People who read, draw or do handwork at a shelf or table need a good light there without giving up surface or drilling holes. We want a clamp lamp: an indoor plug-in lamp with a shade that is put on a board's edge with one hand, taken off as easily, and aimed without tools. It has to stay where it is put, both on a level shelf and on the upright side of a bookcase, and must not mark the board. Re-aiming it must not pull it off the shelf. It is switched at the lamp itself.

The maker is a small-metalware shop. It does not mould plastics or make live parts, and it cannot punch holes in a piece that is already formed hollow.

| Target or limit | Value |
|---|---|
| Yearly volume | 20,000 |
| Board to hold on | 18 mm thick, level or upright |
| Room taken on the board | at most 65 mm in from its edge |
| Opening, to pass lipped edges | at least 40 mm |
| Hand force for that opening | at most 70 N, one hand |
| Grip on the board, the lamp's weight aside | at most 35 N |
| Hold on a level shelf, any aim | at least 1.5 times the lamp's own tipping moment |
| Aim | up and down through at least 180°, and to either side |
| Aim holds against the head's weight | at least 2 times |
| Bulb | E27 LED globe, 45 mm across, 78 mm long; up to 15 W at 230 V |
| Glare, light pointing straight down | bulb hidden from eyes looking up at less than 20° |
| Shade | at most 250 mm across |
| Mass without cord | at most 0.5 kg |
| Cord | at least 1.5 m, flat two-pin plug, no earth |

## Design

## What tips the lamp off the shelf

The head (shade, holder, bulb and joint) comes to about 0.30 kg, or 2.94 N. At its furthest, its centre of mass hangs about 210 mm out from the shelf edge: 2.94 × 0.21 = 0.62 N m. The clamp's own weight adds about 0.04, so the jaws must resist 0.66 N m, and 1.0 N m with the factor of 1.5. Against that stand a 35 N limit on the board and a 70 N limit on the hand.

Every gram in the head and every millimetre of reach costs grip. The head is therefore light and sits close to the clamp.

## Clamp and joint: the options

| Choice | Option | Verdict |
|---|---|---|
| Clamp | Screw clamp | One hand holds the lamp while the other turns the screw: fails one-hand fitting |
| | Two pressed arms, pin and torsion spring | Works, but arms of 170 × 25 × 1.5 mm alone weigh 100 g, and there are four pieces to join |
| | **One wire: coil, crossed legs, looped jaws** | About 75 g; the coil is both hinge and spring |
| Joint | 200 mm flexible arm | Adds 2.94 × 0.2 = 0.59 N m; the hold falls to 1.1 times |
| | Single hinge | Aims in one plane only |
| | **Ball between two ears** | Leans and turns, with one nut |

The legs must cross. A wound coil spreads its legs; with each leg running to the opposite jaw, that spreading shuts the jaws, and a squeeze opens them. The squeeze also winds the coil tighter, the right way to load it. The legs pass each other with 0.4 mm between them.

## Sizing the wire

The coil has a mean radius of 12.5 mm and 3.46 turns, 271 mm of wire. It is wound so that the free legs stand 43° (0.75 rad) wider than they sit on the shelf. For 3.8 mm wire, EI = 206,000 × π × 3.8⁴/64 = 2.11 × 10⁶ N mm².

- **Grip.** The jaws' middle is 147 mm from the coil axis, and bending of the legs adds 2 × 147/3 mm to the active length: 2.11 × 10⁶ × 0.75/369 = 4.3 N m, or 29 N at the jaws.
- **Hold.** The upper jaw bears near its root and the lower near its tip, about 49 mm apart: 29 × 0.049 = 1.4 N m.
- **Hand.** The knees are 100 mm from the axis and 57 mm across, which suits a grip. Opening to 40 mm at the board's edge winds the coil about 11° more and takes about 58 N.

| Wire, same wind | Grip | Hand at 40 mm | Hold |
|---|---|---|---|
| 3.5 mm | 21 N | 42 N | 1.6 times; below 1.5 with a spring 10% weak |
| **3.8 mm** | 29 N | 58 N | 2.1 times |
| 4.2 mm | 44 N | 87 N | too strong; wound less, its force still climbs faster |

The legs rub after 20° of travel, with the jaws 68 mm open at their middle. There the hand gives 69 N and the mean coil stress is 6,900/5.39 = 1,280 MPa. That is about 5% over the usual 0.7 of the wire's 1,740 MPa strength, so each clamp is squeezed once to its stop before testing.

Each jaw is an open loop, 57 × 38 mm on the wire's centre line, in a soft 7.6 mm sleeve for friction and to spare the board.

## Fixing the ball to a coil

The ball stud wedges between the coil's two middle turns, so the wire needs no weld or extra bend. The turns are wound with a 2.4 mm gap and sit 1.5 mm wider on the stud. One turn opens at about 70 N/mm, so it pinches with about 105 N. The curved seats are about 9 mm long and resist twist with 105 × 0.009 = 0.95 N m.

## One nut for ball and holder

Two identical bracket halves wrap the holder's 40 mm barrel and reach out as ears to the 12 mm ball, 43 mm from the holder's axis. The bolt crosses at 32.5 mm, so each half is a beam on two supports and one nut tightens both.

The nut is self-locking and is set at assembly until the ball leans at 0.4 N m. On a seat about 4 mm in radius, with friction of 0.2, that takes about 190 N on the ball, or 190 × 43/32.5 = 250 N in the M4 bolt, and the ball turns about the stud at about 0.52 N m. The head's weight asks at most 2.94 × 0.062 = 0.18 N m. The stud's seats hold more than either, so the ball moves first.

The setting decides whether re-aiming pulls the lamp off. With the light level, the rim is 116 mm out from the ball and 264 mm from the board's edge; the head's weight puts 0.13 N m on the ball, and the lamp's own 0.61 on the jaws. A pull down at the rim then asks 0.61 + 0.264 × (0.4 − 0.13)/0.116 = 1.22 N m of jaws that hold 1.4, or 1.26 with a spring 10% weak. A wing nut at 0.25 N m would let the ball lean only at 0.5 and ask 1.45, or 2.6 if overtightened twofold, and the lamp would come off.

The ear is most stressed at the bolt hole: 190 × 10.5 over a 9.5 × 2.28 mm section gives 240 MPa, and 480 if the nut is overtightened twofold. Soft steel would then bend, so the halves are hardened.

## A light shade that hides the bulb

The rim is 220 mm across and the shade 109 mm high, so the globe ends 49 mm above the rim. The top narrows to a 46 mm neck, which leaves room for nut, ears and coil. In 0.38 mm steel the shade weighs about 185 g. At 0.8 mm it would weigh 390 g and take the lamp to 0.6 kg. A rolled bead stiffens the rim, and three 8 mm vents in the neck let warm air out.

The holder's barrel passes through the shade's flat top. A ring screwed on from inside presses the top against the claws, and the claws against the holder's flange.

## Pieces and how they are made

| Piece | Material | Process | What it asks of the shape |
|---|---|---|---|
| Spring wire | Hard-drawn spring steel, nickel-plated | CNC wire former, stress relief, plating, bake | Open bends, straights between them |
| Ball stud | Zinc, nickel-plated | Die-cast, ball cored by a slide | One seat in each die half, drafted flanks |
| Bracket half, 2 | Steel C45, nickel-plated | Blanked, formed, pierced, hardened | One thickness; symmetric, so one tool serves both sides |
| Shade | Steel DC01, black outside, white inside | Spun, drilled, powder-coated | Round; holes drilled after forming |
| Badge | Aluminium 5052 | Blanked, dished, pierced, anodised | The dome's curve |

Bought: jaw sleeving, M4 × 20 square-neck bolt, self-locking nut, rivets, double-insulated E27 holder with rotary switch (4 A, 250 V) and its cap, shade ring, cord grip, cord with plug, and bulb.

## Order of assembly

1. Push the sleeves along the loops.
2. Press the stud into the coil, then cross the legs and squeeze once to the stop.
3. Rivet the badge to the shade.
4. Feed the cord through grip and cap, connect it, snap the cap shut and tighten the grip.
5. Lay the bracket halves round holder and ball; fit bolt and self-locking nut, and tighten until the ball leans at 0.4 N m.
6. Fit the shade and its ring, then the bulb.

## Check against the brief

Forces are calculated, with friction taken as 0.2 on metal.

| Target | Verdict |
|---|---|
| 20,000 a year | Not shown: that is about 385 lamps a week; the shop's time for each piece and for assembly is to be worked out |
| 18 mm board, level | Met: the jaws lie flat on 18 mm and hold 1.4 N m against 0.66 |
| 18 mm board, upright | To be tested: estimated 1.1 N m of hold against 0.8 |
| Room on board ≤ 65 mm | Met: 56 mm |
| Opening ≥ 40 mm | Met: about 59 mm at the board's edge, 68 mm at mid-jaw |
| Hand force ≤ 70 N | Met: about 58 N |
| Grip on board ≤ 35 N | Met: 29 N, 32 with a strong spring |
| Hold ≥ 1.5 times | Met: 2.1 times |
| Aim ≥ 180° up and down, and to either side | Met: 148° of lean, mirrored by a half turn about the stud; a quarter turn aims it sideways |
| Aim holds ≥ 2 times | Met as set, 2.2 times, to be tested after wear. Below 0.36 N m it falls under 2, and above 0.41 re-aiming beats a weak spring: how closely the nut can be set is to be worked out |
| Re-aiming leaves it on the shelf | Not met on an upright board, see below. On a level shelf it asks 1.22 N m of jaws that hold 1.4, or 1.26 with a weak spring: to be tested all round the rim |
| E27 globe, 15 W, 230 V | Met for fit and rating (4 A, 250 V); warmth at 15 W to be tested |
| Bulb hidden to 20° | Met: 23° |
| Shade ≤ 250 mm | Met: 220 mm |
| Mass ≤ 0.5 kg | Met: about 0.4 kg |
| Cord ≥ 1.5 m, no earth | Met: 1.7 m; insulation to be tested on each lamp |
| Board not marked | Not shown: the sleeves are soft, but dents and stains under 29 N are to be tested |
| Switched at the lamp, aimed without tools | Met: rotary switch on the holder; the ball moves by hand |

Weak spots I do not accept, as each can drop the lamp on someone or damage its cord; all must be mended before release:
- In the worst aim, about 4 N down at the cord grip starts to lever the jaws open, so a snagged cord pulls the lamp off. The cord must be held to the upper jaw's leg, about 31 mm from the board's edge, where a pull down presses that jaw onto the board. On a lever of about 41 mm the lamp would then stand (1.4 − 0.66)/0.041 = 18 N on a level shelf, but only about (1.1 − 0.8)/0.06 = 5 N on an upright board. What holds the cord there without slipping or crowding the hand is to be worked out and tried, with 300 mm more cord to leave the head free; the model below doesn't have it.
- On an upright board only friction keeps the lamp from swinging down, an estimated 1.1 N m about the jaws' middle. With the light level the lamp's own weight takes 0.72 of it, and re-aiming asks 0.72 + 0.293 × (0.4 − 0.13)/0.116 = 1.4. The jaws need a sleeve with more friction or wider loops, to be worked out and tried on painted and bare boards; the model below doesn't have them.
- The opening stop is soft; forcing past it overstresses the wire, which then grips less. The legs need a firm stop, not yet drawn.
- Nothing stops the head from being turned round and round, which winds up the cord. The joint needs a turn stop, also still to be designed.

Weak spots I accept:
- The flat jaws do not hold the lamp level on a round tube or on a thin upright board of about 10 mm.
- At the loose limit the stud's seats hold an estimated 0.7 N m, only a third above the ball's turning torque.
- Taking up the ball's wear needs a spanner, the nut is cramped beside the shade, and the shade ring needs a ring tool.

design.py (build123d, millimetres) builds the pieces and their assembly, and ends with product, the parts list, where each made piece names the folder of its shop programs.

FILE: design.py
"""Clamp lamp: dome shade, switched E27 holder, ball swivel and spring-wire clamp."""
from math import atan2, cos, degrees, pi, radians, sin, sqrt, tan

from build123d import *


COIL_HEIGHT = 260  # above the floor
DROOP = 8.5  # the clamp's centre line falls toward the head
HEAD_TILT, HEAD_ROLL = 42, 3  # on the ball: in the slot between the ears, and about the stud
SHELF_T, SHELF_EDGE, SHELF_DEPTH, SHELF_NEAR, SHELF_FAR = 18, -118, 250, -180, 150

# Spring wire: origin in the middle of the coil, whose axis is y; hard-drawn wire EN 10270-1 DH
WIRE_D, COIL_R = 3.8, 12.5
CLOSE_PITCH, STUD_PITCH = 3.9, 6.2  # as wound: the middle turn is drawn into the stud's seats, on which it presses
LEG_ANGLE, LEG_REACH, LEG_LEAD = 8, 113, 12
LEG_SIDE = 2.1  # the legs hook past each other this far off the middle plane
LEG_BEND_R, NECK_BEND_R = 14, 8
COIL_WRAP = 3 * 360 + 180 - 2 * LEG_ANGLE
PRELOAD = 43  # degrees by which the free legs stand wider, for a grip of 29 N
TOE_IN = 5.5  # each free jaw points so many degrees inward, and lies flat once its leg bends under the grip
LEG_SWING = 1.5  # the stud swings each leg so many degrees sideways; the free leg is bent that much less
LOOP_L, LOOP_W, LOOP_R, LOOP_SHOULDER, LOOP_END = 57, 38, 10, 24, 12

# Jaw cover: soft sleeving pushed along the loop and past its end; origin on the loop's plane, where the leg meets it
COVER_D, COVER_START, COVER_PAST = 7.6, 9.5, 2
JAW_BITE = 0.2  # the soft cover is pressed so far into the shelf

# Ball stud: origin in the ball, point toward +z; a curved seat on each side keys it to the wire
BALL_D, BALL_AT, SHANK_D, SHANK_R = 12, 30, 5.5, 0.8
CORE_D, CORE_DEPTH, CORE_DRAFT = 5, 8, 3  # the ball is cored from its free end
COLLAR_D, COLLAR_AT, COLLAR_CONE = 11, 14, 1.5
WEDGE = 1.5  # the stud holds the middle turn so much wider than it is wound, with 105 N
COLLAR_FLANK, POINT_FLANK, SEAT_CLEAR, ROOT_R = 5, 30, 0.4, 0.5  # the wire wedges between the flanks, clear of the floor
POINT_T, POINT_LAND, POINT_L, TIP_D, TIP_T = 6.6, 2.6, 6.5, 6, 1.6  # flat, so that it opens the turn only 4.2 on its way in
SEAT_AT, SEAT_SIDE = BALL_AT - COIL_R, (STUD_PITCH + WEDGE) / 2
SEAT_LEAD = degrees(atan2((STUD_PITCH + CLOSE_PITCH) / 2, 2 * pi * COIL_R))
STUD_TIP = SEAT_AT + POINT_L

# Bracket half: origin on the holder's axis, ear toward -x, outside toward +y; hardened, as the ear is the ball's spring
STRIP_T, STRIP_W = 2.28, 14
EAR_GAP, EAR_END, EAR_CORNER_R, EAR_BEND_R = 7.6, 51, 2, 3.5
CLAW_END, CLAW_ROUND = 16, 5
BALL_REACH, SEAT_HOLE_D = 43, 7
BOLT_REACH, BOLT_HOLE, BOLT_HOLE_R = 32.5, 4.5, 0.5
RIB_R, RIB_H, RIB_ANGLE = 3, 1.5, 120
FORM_RUN_OUT, FORM_ANGLE = 10, 160  # the formed face runs on past the ear's and the claw's end

# Pinch bolt and lock nut: between ball and holder, they draw the halves onto both
BOLT_D, BOLT_HEAD_D, BOLT_HEAD_H = 4, 9, 2.2
BOLT_L, BOLT_SQUARE, BOLT_SQUARE_L = 20, 4.1, 2.8
NUT_W, NUT_HEX_H, NUT_COLLAR_D, NUT_H = 7, 3.2, 6, 5  # DIN 985 M4

# Shade: origin on top of the neck, mouth toward -z
SHADE_T, SHADE_HOLE_D = 0.38, 40.5
RIM_D, BEAD_D, BEAD_ANGLE = 220, 2.8, 240
TOP_D, TOP_R, NECK_FOOT_D = 46, 1.5, 61
DOME_R, DOME_CENTRE, DOME_FOOT_D, BLEND_R = 93.5, -119, 183, 3
FLARE_SLOPE = 19
VENT_D, VENT_DOWN, VENT_COUNT, VENT_TURN = 8, 15, 3, -44

# Badge: origin at the dome's centre; it lies opposite the ears
BADGE_T, BADGE_L, BADGE_W, BADGE_CORNER_R = 0.46, 36, 17, 2
BADGE_TIP_L, BADGE_TIP_W, BADGE_RISE = 44, 12, 18.5
RIVET_D, RIVET_HOLE_D, RIVET_HEAD_D, RIVET_HEAD_H, RIVET_SPREAD = 2, 2.2, 3.5, 1.2, 11
COATED_HOLE_D = 2.3  # the rivet holes in the shade, with room for its powder coat

# Lampholder, class II, so that no metal is earthed: origin level with the top of the shade
BARREL_D, BARREL_PITCH, BARREL_END = 40, 2.5, -13.5  # shade ring thread 40 x 2.5, IEC 60399
FLANGE_D, FLANGE_T, BODY_D, SEAM_Z = 43, 2.5, 38, 31
CAP_D, CAP_TOP, CAP_R = 35, 59, 11
KNOB_Z, KNOB_D, KNOB_START, KNOB_END, KNOB_FLUTES = 33, 11, 21, 33, 14
GRIP_D, GRIP_TIP_D, GRIP_L, CORD_D = 13.5, 9.5, 16, 4.5
CAP_WALL, SPIGOT_D, SPIGOT_TOP, SNAP_Z, SNAP_H, SPINDLE_D = 2, 30.8, 40, 38, 0.5, 5
INLET_D, INLET_L = 10, 6  # M10x1 inlet
E27_D, E27_PITCH, SOCKET_L, SOCKET_FLOOR, MOUTH_D = 26.5, 3.63, 20, 20, 32  # E27, IEC 60061
CONTACT_T, CONTACT_W, CONTACT_H, SIDE_CONTACT_L = 0.4, 6, 2, 9  # the bulb's cap is 3.5 inside the skirt before it meets a contact
CONTACT_PRESS = 0.2  # the bulb bends each contact so far back
TERMINAL_X, TERMINAL_H = 8, 6  # one core goes by the switch to the centre contact, the other to the side contact; either may be live
RING_D, RING_FOOT_D, RING_H = 43, 47, 9
BULB_D, BULB_L, BULB_CAP_L = 45, 78, 27  # G45 globe
PLUG_L, PLUG_W, PLUG_T, PIN_D, PIN_L, PIN_PITCH = 40, 35, 14, 4, 19, 18.6

SHELF_Z = LEG_REACH * sin(radians(DROOP))
EAR_FACE = EAR_GAP / 2 + STRIP_T
COIL = Pos(0, 0, COIL_HEIGHT)
STUD = COIL * Rot(0, DROOP, 0) * Pos(BALL_AT, 0, 0)
HEAD = STUD * Rot(HEAD_ROLL, 0, 0) * Rot(0, -HEAD_TILT, 0) * Pos(BALL_REACH, 0, -STRIP_W / 2)
BRACKET = HEAD * Pos(0, 0, STRIP_W / 2)
BADGE = Pos(0, 0, DOME_CENTRE) * Rot(0, 90 - BADGE_RISE, 0) * Rot(0, 0, 90)
RIVETS = [Rot(0, side * RIVET_SPREAD, 0) * Pos(0, 0, DOME_R + BADGE_T) for side in (-1, 1)]
NECK_H = -DOME_CENTRE - sqrt(DOME_R ** 2 - NECK_FOOT_D ** 2 / 4)
NECK_SLOPE = degrees(atan2((NECK_FOOT_D - TOP_D) / 2, NECK_H))
VENTS = [Rot(0, 0, VENT_TURN + k * 360 / VENT_COUNT) * Pos(TOP_D / 2, 0) * Rot(0, 90 - NECK_SLOPE, 0) * Pos(VENT_DOWN, 0)
         for k in range(VENT_COUNT)]
PLUG = Pos(-135, -30, PLUG_T / 2) * Rot(0, 0, 180)
PINS = [Pos(PLUG_L, side * PIN_PITCH / 2) * Rot(0, 90, 0) for side in (1, -1)]


def coil_point(angle):
    """The wire's centre, so many degrees from the middle of the coil; the middle turn stands open for the stud."""
    opened = max(-180, min(180, angle))
    y = (opened * STUD_PITCH + (angle - opened) * CLOSE_PITCH) / 360
    return Vector(-COIL_R * cos(radians(angle)), y, COIL_R * sin(radians(angle))).rotate(Axis.Y, DROOP)


def jaw_place(side):
    """Where the upper (1) or lower (-1) jaw lies flat on the shelf."""
    z = SHELF_Z + side * ((SHELF_T + COVER_D) / 2 - JAW_BITE)
    return Pos(z * tan(radians(DROOP)) - LEG_REACH / cos(radians(DROOP)), 0, z) * Rot(90 - 90 * side, 0, 0)


def loop_corners(past=0):
    """The wire's way round a jaw, and so far past its end."""
    half = [Vector(0, LEG_SIDE), Vector(-LOOP_SHOULDER, LOOP_W / 2), Vector(-LOOP_L, LOOP_W / 2)]
    end = half[0] + (LOOP_END - past) * (half[1] - half[0]).normalized()
    return [*[Vector(corner.X, -corner.Y) for corner in half], half[2], half[1], end]


def leg_line(side):
    """From the coil to the upper (1) or lower (-1) jaw: the leg crosses over to it from the other side."""
    start = coil_point(side * COIL_WRAP / 2)
    lead = Vector(-cos(radians(LEG_ANGLE)), 0, -side * sin(radians(LEG_ANGLE)))
    spread = COIL_R / cos(radians(LEG_ANGLE)) + LEG_REACH * tan(radians(LEG_ANGLE))
    knee = Vector(-LEG_REACH, -side * LEG_SIDE, -side * spread).rotate(Axis.Y, DROOP)
    loop = [(jaw_place(side) * Pos(corner)).position for corner in loop_corners()]
    with BuildLine() as leg:
        FilletPolyline(start, start + LEG_LEAD * lead.rotate(Axis.Y, DROOP), knee, *loop,
                       radius=[LEG_BEND_R, LEG_BEND_R, NECK_BEND_R, *4 * [LOOP_R]])
    return leg.wire()


def make_spring_wire():
    lower, upper = leg_line(-1), leg_line(1)
    steps = 56
    with BuildPart() as spring:
        with BuildLine() as path:
            add([lower, upper])
            Spline([coil_point(COIL_WRAP * (k / steps - 0.5)) for k in range(steps + 1)],
                   tangents=[-(lower % 0), upper % 0], tangent_scalars=[1, 1])
        with BuildSketch(Plane(path.wire() @ 0, z_dir=path.wire() % 0)):
            Circle(WIRE_D / 2)
        sweep(path=path.wire())
    return spring.part


def make_jaw_cover():
    """Drawn as it sits, its bore stretched to the wire."""
    root, *corners = loop_corners(COVER_PAST)
    with BuildPart() as cover:
        with BuildLine() as path:
            FilletPolyline(root + COVER_START * (corners[0] - root).normalized(), *corners, radius=LOOP_R)
        with BuildSketch(Plane(path.line @ 0, z_dir=path.line % 0)):
            Circle(COVER_D / 2)
            Circle(WIRE_D / 2, mode=Mode.SUBTRACT)
        sweep(path=path.line)
    return cover.part


def flank_point(y, side):
    """(y, z) on the seat's flank toward the point (1) or the collar (-1), which touches the seated wire."""
    slope = radians(POINT_FLANK if side > 0 else COLLAR_FLANK)
    return y, SEAT_AT + side * (WIRE_D / 2 + (y - SEAT_SIDE) * sin(slope)) / cos(slope)


def ball_core():
    with BuildPart() as core:
        with BuildSketch(Plane.XY.offset(-BALL_D / 2)):
            Circle(CORE_D / 2)
        extrude(amount=CORE_DEPTH, taper=CORE_DRAFT)
        fillet(core.edges().sort_by(Axis.Z)[-1], CORE_D / 4)
    return core.part


def make_ball_stud():
    floor = SEAT_SIDE - WIRE_D / 2 - SEAT_CLEAR
    with BuildPart() as stud:
        with BuildSketch(Plane.XZ) as profile:
            Polygon((0, 0), (SHANK_D / 2, 0), (SHANK_D / 2, COLLAR_AT - COLLAR_CONE), (COLLAR_D / 2, COLLAR_AT),
                    (COLLAR_D / 2, SEAT_AT + POINT_L / 2), (TIP_D / 2, STUD_TIP), (0, STUD_TIP), align=None)
            Circle(BALL_D / 2)
            split(bisect_by=Plane.YZ)
            fillet(profile.vertices().filter_by(lambda corner: abs(corner.X - SHANK_D / 2) < 0.01), SHANK_R)
        revolve()
        add(ball_core(), mode=Mode.SUBTRACT)
        with BuildSketch(Plane.YZ) as seats:
            Polygon(flank_point(COLLAR_D, -1), flank_point(floor, -1), flank_point(floor, 1), flank_point(POINT_T / 2, 1),
                    (POINT_T / 2, SEAT_AT + POINT_LAND), (TIP_T / 2, STUD_TIP), (COLLAR_D, STUD_TIP), align=None)
            fillet(seats.vertices().sort_by_distance((floor, SEAT_AT))[:2], ROOT_R)
            mirror(about=Plane.YZ)
        revolve(axis=Axis((0, 0, BALL_AT), (0, 1, 0)), mode=Mode.SUBTRACT)
    return stud.part


def bracket_line(lift):
    """Ear, bend and claw in plan, lift outside the bracket's inner face."""
    bend_r = EAR_BEND_R + STRIP_T
    bend_y = EAR_GAP / 2 + bend_r
    bend_x = -sqrt((BARREL_D / 2 + bend_r) ** 2 - bend_y ** 2)
    start = degrees(atan2(bend_y, -bend_x))
    with BuildLine() as line:
        ear = Line((-EAR_END - FORM_RUN_OUT, EAR_GAP / 2 + lift), (bend_x, EAR_GAP / 2 + lift))
        bend = JernArc(ear @ 1, ear % 1, bend_r - lift, 90 - start)
        JernArc(bend @ 1, bend % 1, BARREL_D / 2 + lift, start - FORM_ANGLE)
    return line.wire()


def bracket_form(lift):
    """All that lies within the bracket's inner face (lift 0) or outer face (lift STRIP_T), with rib and ball seat."""
    line, spine = bracket_line(lift), bracket_line(RIB_H - RIB_R)
    rib_end = Vector(-BARREL_D / 2 - RIB_H + RIB_R, 0).rotate(Axis.Z, -RIB_ANGLE)
    spine = spine.trim(spine.param_at_point(spine.edges()[0] @ 1), spine.param_at_point(rib_end))
    with BuildPart() as form:
        with BuildSketch():
            with BuildLine():
                add(line)
                Polyline(line @ 1, ((line @ 1).X, -FORM_RUN_OUT), ((line @ 0).X, -FORM_RUN_OUT), line @ 0)
            make_face()
        extrude(amount=STRIP_W, both=True)
        with BuildSketch(Plane(spine @ 0, (0, -1, 0), spine % 0)):
            Circle(RIB_R + lift)
        sweep(path=spine)
        with Locations(*[Plane(spine @ end, (0, -1, 0), spine % end * (2 * end - 1)) for end in (0, 1)]):
            Sphere(RIB_R + lift, arc_size1=0, align=None)
        with Locations((-BALL_REACH, 0)):
            Sphere(BALL_D / 2 + lift)
    return form.part


def make_bracket_half():
    with BuildPart() as bracket:
        add(bracket_form(STRIP_T))
        add(bracket_form(0), mode=Mode.SUBTRACT)
        with BuildSketch(Plane.XZ):
            with BuildLine():
                tip = EllipticalCenterArc((CLAW_END - CLAW_ROUND, 0), CLAW_ROUND, STRIP_W / 2, start_angle=-90, arc_size=180)
                FilletPolyline(tip @ 1, (-EAR_END, STRIP_W / 2), (-EAR_END, -STRIP_W / 2), tip @ 0, radius=EAR_CORNER_R)
            make_face()
            with Locations((-BALL_REACH, 0)):
                Circle(SEAT_HOLE_D / 2, mode=Mode.SUBTRACT)
            with Locations((-BOLT_REACH, 0)):
                RectangleRounded(BOLT_HOLE, BOLT_HOLE, BOLT_HOLE_R, mode=Mode.SUBTRACT)
        extrude(amount=-BARREL_D, mode=Mode.INTERSECT)
    return bracket.part


def dome_point(diameter):
    return Vector(diameter / 2, DOME_CENTRE + sqrt(DOME_R ** 2 - diameter ** 2 / 4))


def shade_line():
    """The outside of the shade in (r, z), from the axis to the end of the rolled rim."""
    neck, foot = dome_point(NECK_FOOT_D), dome_point(DOME_FOOT_D)
    bead_start = (RIM_D - BEAD_D * (1 - sin(radians(FLARE_SLOPE)))) / 2
    with BuildLine() as outside:
        Polyline((0, 0), (TOP_D / 2, 0), neck)
        RadiusArc(neck, foot, DOME_R)
        flare = PolarLine(foot, bead_start - foot.X, -FLARE_SLOPE, length_mode=LengthMode.HORIZONTAL)
        fillet(outside.vertices().sort_by(Axis.X)[2:4], BLEND_R)
        fillet(outside.vertices().sort_by(Axis.X)[1], TOP_R)
        JernArc(flare @ 1, flare % 1, BEAD_D / 2, -BEAD_ANGLE)
    return outside.wire()


def make_shade():
    with BuildPart() as shade:
        with BuildSketch(Plane.XZ):
            with BuildLine():
                add(shade_line())
                offset(amount=SHADE_T, side=Side.RIGHT)
            make_face()
        revolve()
        Cylinder(SHADE_HOLE_D / 2, 10, mode=Mode.SUBTRACT)
        with Locations(*VENTS):
            Cylinder(VENT_D / 2, 20, mode=Mode.SUBTRACT)
        with Locations(*[BADGE * rivet for rivet in RIVETS]):
            Cylinder(COATED_HOLE_D / 2, 10, mode=Mode.SUBTRACT)
    return shade.part


def make_badge():
    with BuildPart() as badge:
        Sphere(DOME_R + BADGE_T, rotation=(90, 0, 0))
        Sphere(DOME_R, rotation=(90, 0, 0), mode=Mode.SUBTRACT)
        with BuildSketch():
            RectangleRounded(BADGE_L, BADGE_W, BADGE_CORNER_R)
            SlotOverall(BADGE_TIP_L, BADGE_TIP_W)
        extrude(amount=2 * DOME_R, mode=Mode.INTERSECT)
        with Locations(*RIVETS):
            Cylinder(RIVET_HOLE_D / 2, 10, mode=Mode.SUBTRACT)
    return badge.part


def turned(*points):
    """A round piece from its (r, z) outline."""
    with BuildPart() as piece:
        with BuildSketch(Plane.XZ):
            Polygon(*points, align=None)
        revolve()
    return piece.part


def make_rivet():
    grip = BADGE_T + SHADE_T
    with BuildPart() as rivet:
        with BuildSketch(Plane.XZ):
            with BuildLine():
                TangentArc((0, RIVET_HEAD_H), (RIVET_HEAD_D / 2, 0), tangent=(1, 0))
                Polyline((RIVET_HEAD_D / 2, 0), (RIVET_D / 2, 0), (RIVET_D / 2, -grip), (RIVET_HEAD_D / 2, -grip))
                TangentArc((0, -grip - RIVET_HEAD_H), (RIVET_HEAD_D / 2, -grip), tangent=(1, 0))
                Line((0, -grip - RIVET_HEAD_H), (0, RIVET_HEAD_H))
            make_face()
        revolve()
    return rivet.part


def make_pinch_bolt():
    with BuildPart() as bolt:
        with BuildSketch(Plane.XZ):
            with BuildLine():
                TangentArc((0, BOLT_HEAD_H), (BOLT_HEAD_D / 2, 0.4), tangent=(1, 0))
                Polyline((BOLT_HEAD_D / 2, 0.4), (BOLT_HEAD_D / 2, 0), (BOLT_D / 2, 0), (BOLT_D / 2, -BOLT_L), (0, -BOLT_L), (0, BOLT_HEAD_H))
            make_face()
        revolve()
        with BuildSketch():
            RectangleRounded(BOLT_SQUARE, BOLT_SQUARE, BOLT_HOLE_R)
        extrude(amount=-BOLT_SQUARE_L)
    return bolt.part


def make_lock_nut():
    """A hexagon, and above it the collar with the locking ring."""
    with BuildPart() as nut:
        with BuildSketch():
            RegularPolygon(NUT_W / 2, 6, major_radius=False)
        extrude(amount=NUT_HEX_H)
        Cylinder(NUT_COLLAR_D / 2, NUT_H, align=(Align.CENTER, Align.CENTER, Align.MIN))
        Hole(BOLT_D / 2)
    return nut.part


def make_holder_body():
    flange_top = STRIP_W + FLANGE_T
    with BuildPart() as groove:
        with BuildLine() as turn:
            Helix(BARREL_PITCH, BARREL_PITCH, BARREL_D / 2)
        with BuildSketch(Plane.XZ):
            Polygon((BARREL_D / 2 + 0.2, -1), (BARREL_D / 2 + 0.2, 1), (BARREL_D / 2 - 1, 0.2), (BARREL_D / 2 - 1, -0.2), align=None)
        sweep(path=turn.line, is_frenet=True)
    with BuildPart() as body:
        with BuildSketch(Plane.XZ) as profile:
            Polygon((0, SOCKET_FLOOR), (E27_D / 2, SOCKET_FLOOR), (E27_D / 2, SOCKET_FLOOR - SOCKET_L),
                    (MOUTH_D / 2, SOCKET_FLOOR - SOCKET_L), (MOUTH_D / 2, BARREL_END), (BARREL_D / 2, BARREL_END),
                    (BARREL_D / 2, STRIP_W), (FLANGE_D / 2, STRIP_W), (FLANGE_D / 2, flange_top), (BODY_D / 2, flange_top),
                    (BODY_D / 2, SEAM_Z), (SPIGOT_D / 2, SEAM_Z), (SPIGOT_D / 2, SNAP_Z), (SPIGOT_D / 2 + SNAP_H, SNAP_Z),
                    (SPIGOT_D / 2 - 0.2, SPIGOT_TOP), (0, SPIGOT_TOP), align=None)
            fillet(profile.vertices().sort_by_distance((BODY_D / 2, SEAM_Z))[0], 1.8)
            fillet(profile.vertices().sort_by_distance((FLANGE_D / 2, flange_top))[0], 1.2)
        revolve()
        for k in range(int(STRIP_W / BARREL_PITCH)):
            add(Pos(0, 0, k * BARREL_PITCH) * groove.part, mode=Mode.SUBTRACT)
        with Locations((E27_D / 2, 0, SOCKET_FLOOR)):
            Box(2 * CONTACT_T, CONTACT_W, SIDE_CONTACT_L, align=(Align.CENTER, Align.CENTER, Align.MAX), mode=Mode.SUBTRACT)
        with BuildSketch(Plane.XZ.offset(SPIGOT_D / 4)), Locations((0, KNOB_Z)):
            Circle(SPINDLE_D / 2 + 0.1)
        extrude(amount=BODY_D / 2, mode=Mode.SUBTRACT)
    return body.part

def make_holder_cap():
    bore = CAP_D / 2 - CAP_WALL
    with BuildPart() as cap:
        with BuildSketch(Plane.XZ) as profile:
            Polygon((bore, SEAM_Z), (CAP_D / 2 + 0.5, SEAM_Z), (CAP_D / 2 + 0.5, SEAM_Z + 1.5), (CAP_D / 2, SEAM_Z + 2),
                    (CAP_D / 2, CAP_TOP), (INLET_D / 2, CAP_TOP), (INLET_D / 2, CAP_TOP - INLET_L), (bore, CAP_TOP - INLET_L),
                    (bore, SPIGOT_TOP), (bore + SNAP_H, SPIGOT_TOP), (bore + SNAP_H, SNAP_Z), (bore, SNAP_Z), align=None)
            fillet(profile.vertices().sort_by_distance((CAP_D / 2, CAP_TOP))[0], CAP_R)
            fillet(profile.vertices().sort_by_distance((bore, CAP_TOP - INLET_L))[0], CAP_R - INLET_L)
        revolve()
        with BuildSketch(Plane.XZ):
            SlotCenterPoint((0, SEAM_Z - 2), (0, KNOB_Z), SPINDLE_D + 0.6)
        extrude(amount=CAP_D, mode=Mode.SUBTRACT)
    return cap.part

def make_switch_knob():
    with BuildPart() as knob:
        add(turned((0, SPIGOT_D / 4), (SPINDLE_D / 2, SPIGOT_D / 4), (SPINDLE_D / 2, KNOB_START), (KNOB_D / 2 - 1, KNOB_START),
                   (KNOB_D / 2, KNOB_END - 2), (KNOB_D / 2, KNOB_END), (KNOB_D / 2 - 2, KNOB_END), (KNOB_D / 2 - 2, KNOB_END - 6), (0, KNOB_END - 6)))
        fillet(knob.edges().group_by(Axis.Z)[-1], 0.6)
        with BuildSketch(Plane.XY.offset(KNOB_START)), PolarLocations(KNOB_D / 2 - 0.6, KNOB_FLUTES):
            Circle(0.65)
        extrude(amount=KNOB_END - KNOB_START - 2.5, mode=Mode.SUBTRACT)
    return knob.part


def make_contact(*line):
    """A contact strip from the line of its face toward the bulb."""
    with BuildPart() as contact:
        with BuildSketch(Plane.XZ):
            with BuildLine():
                Polyline(*line)
                offset(amount=CONTACT_T, side=Side.LEFT)
            make_face()
        extrude(amount=CONTACT_W / 2, both=True)
    return contact.part


def make_centre_contact():
    return make_contact((-11, -CONTACT_T), (-7, -CONTACT_T), (-4.5, -CONTACT_H), (3, -CONTACT_H))


def make_side_contact():
    return make_contact((7, -CONTACT_T), (E27_D / 2 - 1, -CONTACT_T), (E27_D / 2, -CONTACT_H), (E27_D / 2 - CONTACT_PRESS, -SIDE_CONTACT_L))


def make_terminal():
    with BuildPart() as terminal:
        Box(5, 8, TERMINAL_H, align=(Align.CENTER, Align.CENTER, Align.MIN))
        with Locations(Pos(0, 4.75, TERMINAL_H / 2) * Rot(90, 0, 0)):
            Cylinder(2.2, 1.5)
    return terminal.part


def make_cord_grip():
    with BuildPart() as grip:
        add(turned((CORD_D / 2, -INLET_L), (INLET_D / 2, -INLET_L), (INLET_D / 2, 0), (GRIP_D / 2, 0), (GRIP_TIP_D / 2, GRIP_L), (CORD_D / 2, GRIP_L)))
        fillet(grip.edges().group_by(Axis.Z)[-1].sort_by(SortBy.RADIUS)[-1], 0.8)
    return grip.part


def make_shade_ring():
    with BuildPart() as ring:
        add(turned((BARREL_D / 2, 0), (RING_D / 2, 0), (RING_FOOT_D / 2, -RING_H), (BARREL_D / 2, -RING_H)))
        with Locations((0, 0, -RING_H)), PolarLocations(RING_FOOT_D / 2, 12):
            Cylinder(1.5, RING_H, mode=Mode.SUBTRACT)
    return ring.part


def make_bulb():
    globe = BULB_D / 2 - BULB_L
    with BuildPart() as bulb:
        add(turned((0, 0), (4, 0), (E27_D / 2, -6), (E27_D / 2, -BULB_CAP_L), (BULB_D / 2 - 3.5, globe + 10), (0, globe)))
        with Locations((0, 0, globe)):
            Sphere(BULB_D / 2)
    return bulb.part


def make_plug():
    with BuildPart() as plug:
        with BuildSketch(Plane.YZ):
            Polygon((-PLUG_W / 2, 0), (7 - PLUG_W / 2, -PLUG_T / 2), (PLUG_W / 2 - 7, -PLUG_T / 2), (PLUG_W / 2, 0),
                    (PLUG_W / 2 - 7, PLUG_T / 2), (7 - PLUG_W / 2, PLUG_T / 2), align=None)
        extrude(amount=PLUG_L)
        chamfer(plug.edges().filter_by(Axis.X).filter_by_position(Axis.Z, -1, 1), 1)
        with Locations(*PINS):
            add(make_plug_pin(), mode=Mode.SUBTRACT)
    return plug.part


def make_plug_pin():
    with BuildPart() as pin:
        add(turned((0, -12), (PIN_D / 2 + 1, -12), (PIN_D / 2 + 1, -9), (PIN_D / 2, -9), (PIN_D / 2, PIN_L), (0, PIN_L)))
        fillet(pin.edges().group_by(Axis.Z)[-1], 1.5)
    return pin.part


def make_shelf():
    with BuildPart() as shelf:
        Box(SHELF_DEPTH, SHELF_FAR - SHELF_NEAR, SHELF_T, align=(Align.MAX, Align.MIN, Align.CENTER))
    return shelf.part


def at(place, *point):
    return list((place * Pos(*point)).position)


def way(place, *direction):
    return list((place * Pos(*direction)).position - place.position)


if __name__ == "__main__":
    cover, bracket, rivet, terminal, pin = make_jaw_cover(), make_bracket_half(), make_rivet(), make_terminal(), make_plug_pin()
    assembly = Compound(children=[
        Pos(SHELF_EDGE, SHELF_NEAR, COIL_HEIGHT + SHELF_Z) * make_shelf(),  # Shelf-1
        COIL * make_spring_wire(),  # Spring wire-1
        *[COIL * jaw_place(side) * cover for side in (1, -1)],  # Jaw cover
        STUD * Rot(0, -90, 0) * Rot(0, 0, -SEAT_LEAD) * make_ball_stud(),  # Ball stud-1
        *[BRACKET * Rot(turn, 0, 0) * bracket for turn in (180, 0)],  # Bracket half
        BRACKET * Pos(-BOLT_REACH, -EAR_FACE) * Rot(90, 0, 0) * make_pinch_bolt(),  # Pinch bolt-1
        BRACKET * Pos(-BOLT_REACH, EAR_FACE) * Rot(-90, 0, 0) * make_lock_nut(),  # Lock nut-1
        HEAD * make_holder_body(),  # Holder body-1
        HEAD * Pos(0, 0, KNOB_Z) * Rot(90, 0, 0) * make_switch_knob(),  # Switch knob-1
        HEAD * Pos(0, 0, SOCKET_FLOOR) * make_side_contact(),  # Side contact-1
        HEAD * Pos(0, 0, SOCKET_FLOOR) * make_centre_contact(),  # Centre contact-1
        *[HEAD * Rot(0, 0, turn) * Pos(TERMINAL_X, 0, SPIGOT_TOP) * terminal for turn in (0, 180)],  # Terminal
        HEAD * make_holder_cap(),  # Holder cap-1
        HEAD * Pos(0, 0, CAP_TOP) * make_cord_grip(),  # Cord grip-1
        HEAD * make_shade(),  # Shade-1
        HEAD * BADGE * make_badge(),  # Badge-1
        *[HEAD * BADGE * place * rivet for place in RIVETS],  # Rivet
        HEAD * Pos(0, 0, -SHADE_T) * make_shade_ring(),  # Shade ring-1
        HEAD * Pos(0, 0, SOCKET_FLOOR - CONTACT_H + CONTACT_PRESS) * make_bulb(),  # Bulb-1
        PLUG * make_plug(),  # Plug-1
        *[PLUG * place * pin for place in PINS],  # Plug pin
    ])

    HOLDER = "E27 lampholder with rotary switch, 4 A 250 V, class II, double insulated"
    MAINS_PLUG = "Europlug 2.5 A 250 V, class II, moulded on cord H03VVH2-F 2 x 0.75"
    UP, DOWN, NEAR, FAR = way(HEAD, 0, 0, 1), way(HEAD, 0, 0, -1), way(HEAD, 0, -1, 0), way(HEAD, 0, 1, 0)
    product = {
        "name": "Clamp lamp",
        "yearly": 20000,
        "pieces": {
            "Spring wire": {"folder": "spring_wire", "material": "spring steel", "finish": "nickel", "flexible": True},
            "Jaw cover": {"bought": "soft sleeving 3.5 x 7.5, 134 long, cut from the coil", "material": "TPE", "finish": "black plastic"},
            "Ball stud": {"folder": "ball_stud", "material": "zinc", "finish": "nickel"},
            "Bracket half": {"folder": "bracket_half", "material": "steel C45", "finish": "nickel"},
            "Shade": {"folder": "shade", "material": "steel DC01", "finish": "#323231 paint", "inside": "white paint"},
            "Badge": {"folder": "badge", "material": "aluminium 5052-H32", "finish": "aluminium"},
            "Rivet": {"bought": f"RIVET {RIVET_D}x{BADGE_T + SHADE_T:g}", "finish": "aluminium"},
            "Pinch bolt": {"bought": "cup head square neck bolt M4x20", "material": "steel", "finish": "nickel",
                           "threads": [{"male": True, "d": BOLT_D, "pitch": 0.7, "from": [0, 0, -BOLT_SQUARE_L], "to": [0, 0, -BOLT_L]}]},
            "Lock nut": {"bought": "DIN985 M4", "material": "steel", "finish": "nickel",
                         "threads": [{"male": False, "d": BOLT_D, "pitch": 0.7, "from": [0, 0, 0], "to": [0, 0, NUT_H]}]},
            "Holder body": {"bought": HOLDER, "material": "PBT-GF30 V0", "finish": "black plastic", "grams": 35,
                            "threads": [{"male": True, "d": BARREL_D, "pitch": BARREL_PITCH, "from": [0, 0, BARREL_END], "to": [0, 0, 0]},
                                        {"male": False, "d": E27_D, "pitch": E27_PITCH, "from": [0, 0, SOCKET_FLOOR], "to": [0, 0, SOCKET_FLOOR - SOCKET_L]}]},
            "Switch knob": {"bought": HOLDER, "material": "PBT-GF30 V0", "finish": "black plastic"},
            "Side contact": {"bought": HOLDER, "material": "phosphor bronze", "finish": "brass", "flexible": True},
            "Centre contact": {"bought": HOLDER, "material": "phosphor bronze", "finish": "brass", "flexible": True},
            "Terminal": {"bought": HOLDER, "material": "brass C360", "finish": "brass"},
            "Holder cap": {"bought": "snap-on lampholder cap with M10x1 inlet", "material": "PC V0", "finish": "black plastic",
                           "threads": [{"male": False, "d": INLET_D, "pitch": 1, "from": [0, 0, CAP_TOP], "to": [0, 0, CAP_TOP - INLET_L]}]},
            "Cord grip": {"bought": "cord grip M10x1 with self-locking thread, strain relief with collet clamp", "material": "PA6", "finish": "black plastic",
                          "threads": [{"male": True, "d": INLET_D, "pitch": 1, "from": [0, 0, 0], "to": [0, 0, -INLET_L]}]},
            "Shade ring": {"bought": "E27 shade ring 40 x 2.5, slim", "material": "PBT-GF30 V0", "finish": "black plastic",
                           "threads": [{"male": False, "d": BARREL_D, "pitch": BARREL_PITCH, "from": [0, 0, 0], "to": [0, 0, -RING_H]}]},
            "Bulb": {"bought": "LED bulb E27 G45 230 V 4 W", "material": "PC", "finish": "white plastic", "grams": 20,
                     "threads": [{"male": True, "d": E27_D, "pitch": E27_PITCH, "from": [0, 0, -6], "to": [0, 0, -BULB_CAP_L]}]},
            "Plug": {"bought": MAINS_PLUG, "material": "PVC", "finish": "black plastic"},
            "Plug pin": {"bought": MAINS_PLUG, "material": "brass C360", "finish": "nickel"},
            "Shelf": {"bought": "shelf board 18 mm", "material": "MDF", "finish": "white paint", "prop": True},
        },
        "stands": False,
        "mounted": ["Shelf-1"],
        "bodies": {
            "clamp": ["Shelf-1", "Spring wire-1", "Jaw cover-1", "Ball stud-1", "Plug-1", "Plug pin-1", "Plug pin-2"],
            "lower jaw": ["Jaw cover-2"],
            "head": ["Bracket half-1", "Bracket half-2", "Pinch bolt-1", "Lock nut-1", "Holder body-1", "Side contact-1", "Centre contact-1",
                     "Terminal-1", "Terminal-2", "Holder cap-1", "Cord grip-1", "Shade-1", "Badge-1", "Rivet-1", "Rivet-2", "Shade ring-1", "Bulb-1"],
            "knob": ["Switch knob-1"],
        },
        "joins": [
            ["Jaw cover-1", "Spring wire-1", "press"],
            ["Jaw cover-2", "Spring wire-1", "press"],
            ["Spring wire-1", "Ball stud-1", "clamp"],
            ["Holder cap-1", "Holder body-1", "snap"],
        ],
        "joints": [
            # The coil is the hinge. The legs rub at 20, a gap of 68; off the shelf the jaws shut 7 further, on each other
            {"name": "jaws", "type": "hinge", "on": "clamp", "moves": "lower jaw", "at": at(COIL, 0, 0, 0), "axis": [0, -1, 0],
             "range": [0, 20], "flexes": "Spring wire-1"},
            # Lean runs from the shade on the lower leg to the cap on the coil; with the turn about the stud, the beam tilts through over 180.
            # Both halves hold the ball; the lock nut is set at assembly until it leans at 0.4 N m
            {"name": "aim", "type": "ball", "on": "clamp", "moves": "head", "at": at(STUD, 0, 0, 0), "axis": way(STUD, 1, 0, 0),
             "range": {"tilt": [-6, 6], "lean": [-89, 59]}, "holds_by": ["Bracket half-1", "Ball stud-1"]},
            {"name": "switch", "type": "hinge", "on": "head", "moves": "knob", "at": at(HEAD, 0, 0, KNOB_Z), "axis": FAR,
             "holds_by": ["Switch knob-1", "Holder body-1"]},
        ],
        "stops": [{"joint": "jaws", "at": 0, "between": ["Jaw cover-2", "Shelf-1"]}],
        "springs": [{"copy": "Spring wire-1", "from": ["clamp", at(COIL * jaw_place(1), -LOOP_L, 0, 0)],
                     "to": ["lower jaw", at(COIL * jaw_place(-1), -LOOP_L, 0, 0)]}],
        "cables": [  # of the 1,700 mm cord, only the length down to the floor is drawn
            {"d": CORD_D, "finish": "black rubber", "through": [
                ["clamp", at(PLUG, 0, 0, 0), way(PLUG, -1, 0, 0)], ["clamp", [-84, 25, 62], [0.4, 0.1, 1]], ["clamp", [-55, 25, 158], [0.15, 0, 1]],
                ["clamp", [-52, 25, 230], [0, 0, 1]], ["clamp", [-56, 25, 320], [0.05, 0, 1]], ["head", [-28, 15, 374], [1, -0.3, 0]],
                ["head", at(HEAD, 0, 0, CAP_TOP + GRIP_L + 20), DOWN],
                ["head", at(HEAD, 0, 0, CAP_TOP + GRIP_L), DOWN], ["head", at(HEAD, 0, 0, CAP_TOP - INLET_L), DOWN]]},
            *[{"d": 2, "finish": colour, "through": [
                ["head", at(HEAD, side, 0, CAP_TOP - INLET_L), DOWN], ["head", at(HEAD, side * TERMINAL_X, 0, SPIGOT_TOP + TERMINAL_H), DOWN]]}
              for side, colour in ((1, "brown plastic"), (-1, "blue plastic"))],
        ],
        "order": [
            {"put": ["Spring wire-1"]},
            {"put": ["Jaw cover-1", "Jaw cover-2"], "along": "Spring wire-1"},
            {"put": ["Ball stud-1"], "from": way(STUD, 1, 0, 0), "travel": 20},  # pressed in before the legs are crossed and preset by one full squeeze
            {"group": "holder", "steps": [
                {"put": ["Holder body-1", "Switch knob-1", "Side contact-1", "Centre contact-1", "Terminal-1", "Terminal-2"]},
                {"put": ["Holder cap-1"], "from": UP, "travel": 20},
                {"put": ["Cord grip-1"], "from": UP, "travel": 10}]},
            {"put": ["Bracket half-1"], "from": NEAR, "travel": 30},
            {"put": ["@holder"], "from": FAR, "travel": 50},
            {"put": ["Bracket half-2"], "from": FAR, "travel": 30},
            {"put": ["Pinch bolt-1"], "from": NEAR, "travel": 25},
            {"put": ["Lock nut-1"], "from": FAR, "travel": 15},
            {"group": "shade", "steps": [
                {"put": ["Shade-1"]},
                {"put": ["Badge-1"], "from": way(HEAD * BADGE, 0, 0, 1), "travel": 10},
                {"put": ["Rivet-1"], "from": way(HEAD * BADGE * RIVETS[0], 0, 0, 1), "travel": 10},
                {"put": ["Rivet-2"], "from": way(HEAD * BADGE * RIVETS[1], 0, 0, 1), "travel": 10}]},
            {"put": ["@shade"], "from": DOWN, "travel": 30},
            {"put": ["Shade ring-1"], "from": DOWN, "travel": 110},  # turned by its notches, with a lampholder ring tool
            {"put": ["Bulb-1"], "from": DOWN, "travel": 125},
            {"put": ["Plug-1", "Plug pin-1", "Plug pin-2"], "from": [0, 0, 1], "travel": 20},  # comes on the cord, wired before the cap is shut
            {"put": ["Shelf-1"], "from": [-1, 0, 0], "travel": 70},  # the user opens the jaws and slips them over the fixed shelf
        ],
        "show": [
            {"move": {"jaws": 12}, "seconds": 0.6}, {"move": {"jaws": 0}, "seconds": 0.5},
            {"move": {"switch": 90}, "seconds": 0.5}, {"light": True, "seconds": 0.4},
            {"move": {"aim.lean": 40}, "seconds": 0.8}, {"move": {"aim.lean": -45}, "seconds": 1.2}, {"move": {"aim.lean": 0}, "seconds": 0.6},
            {"move": {"aim.turn": -70}, "seconds": 0.8}, {"move": {"aim.turn": 0}, "seconds": 0.6},
        ],
        "spec": {"volts": 230, "watts": 15, "ip": 20, "mates": [["Holder cap-1", "M10x1"]]},
    }
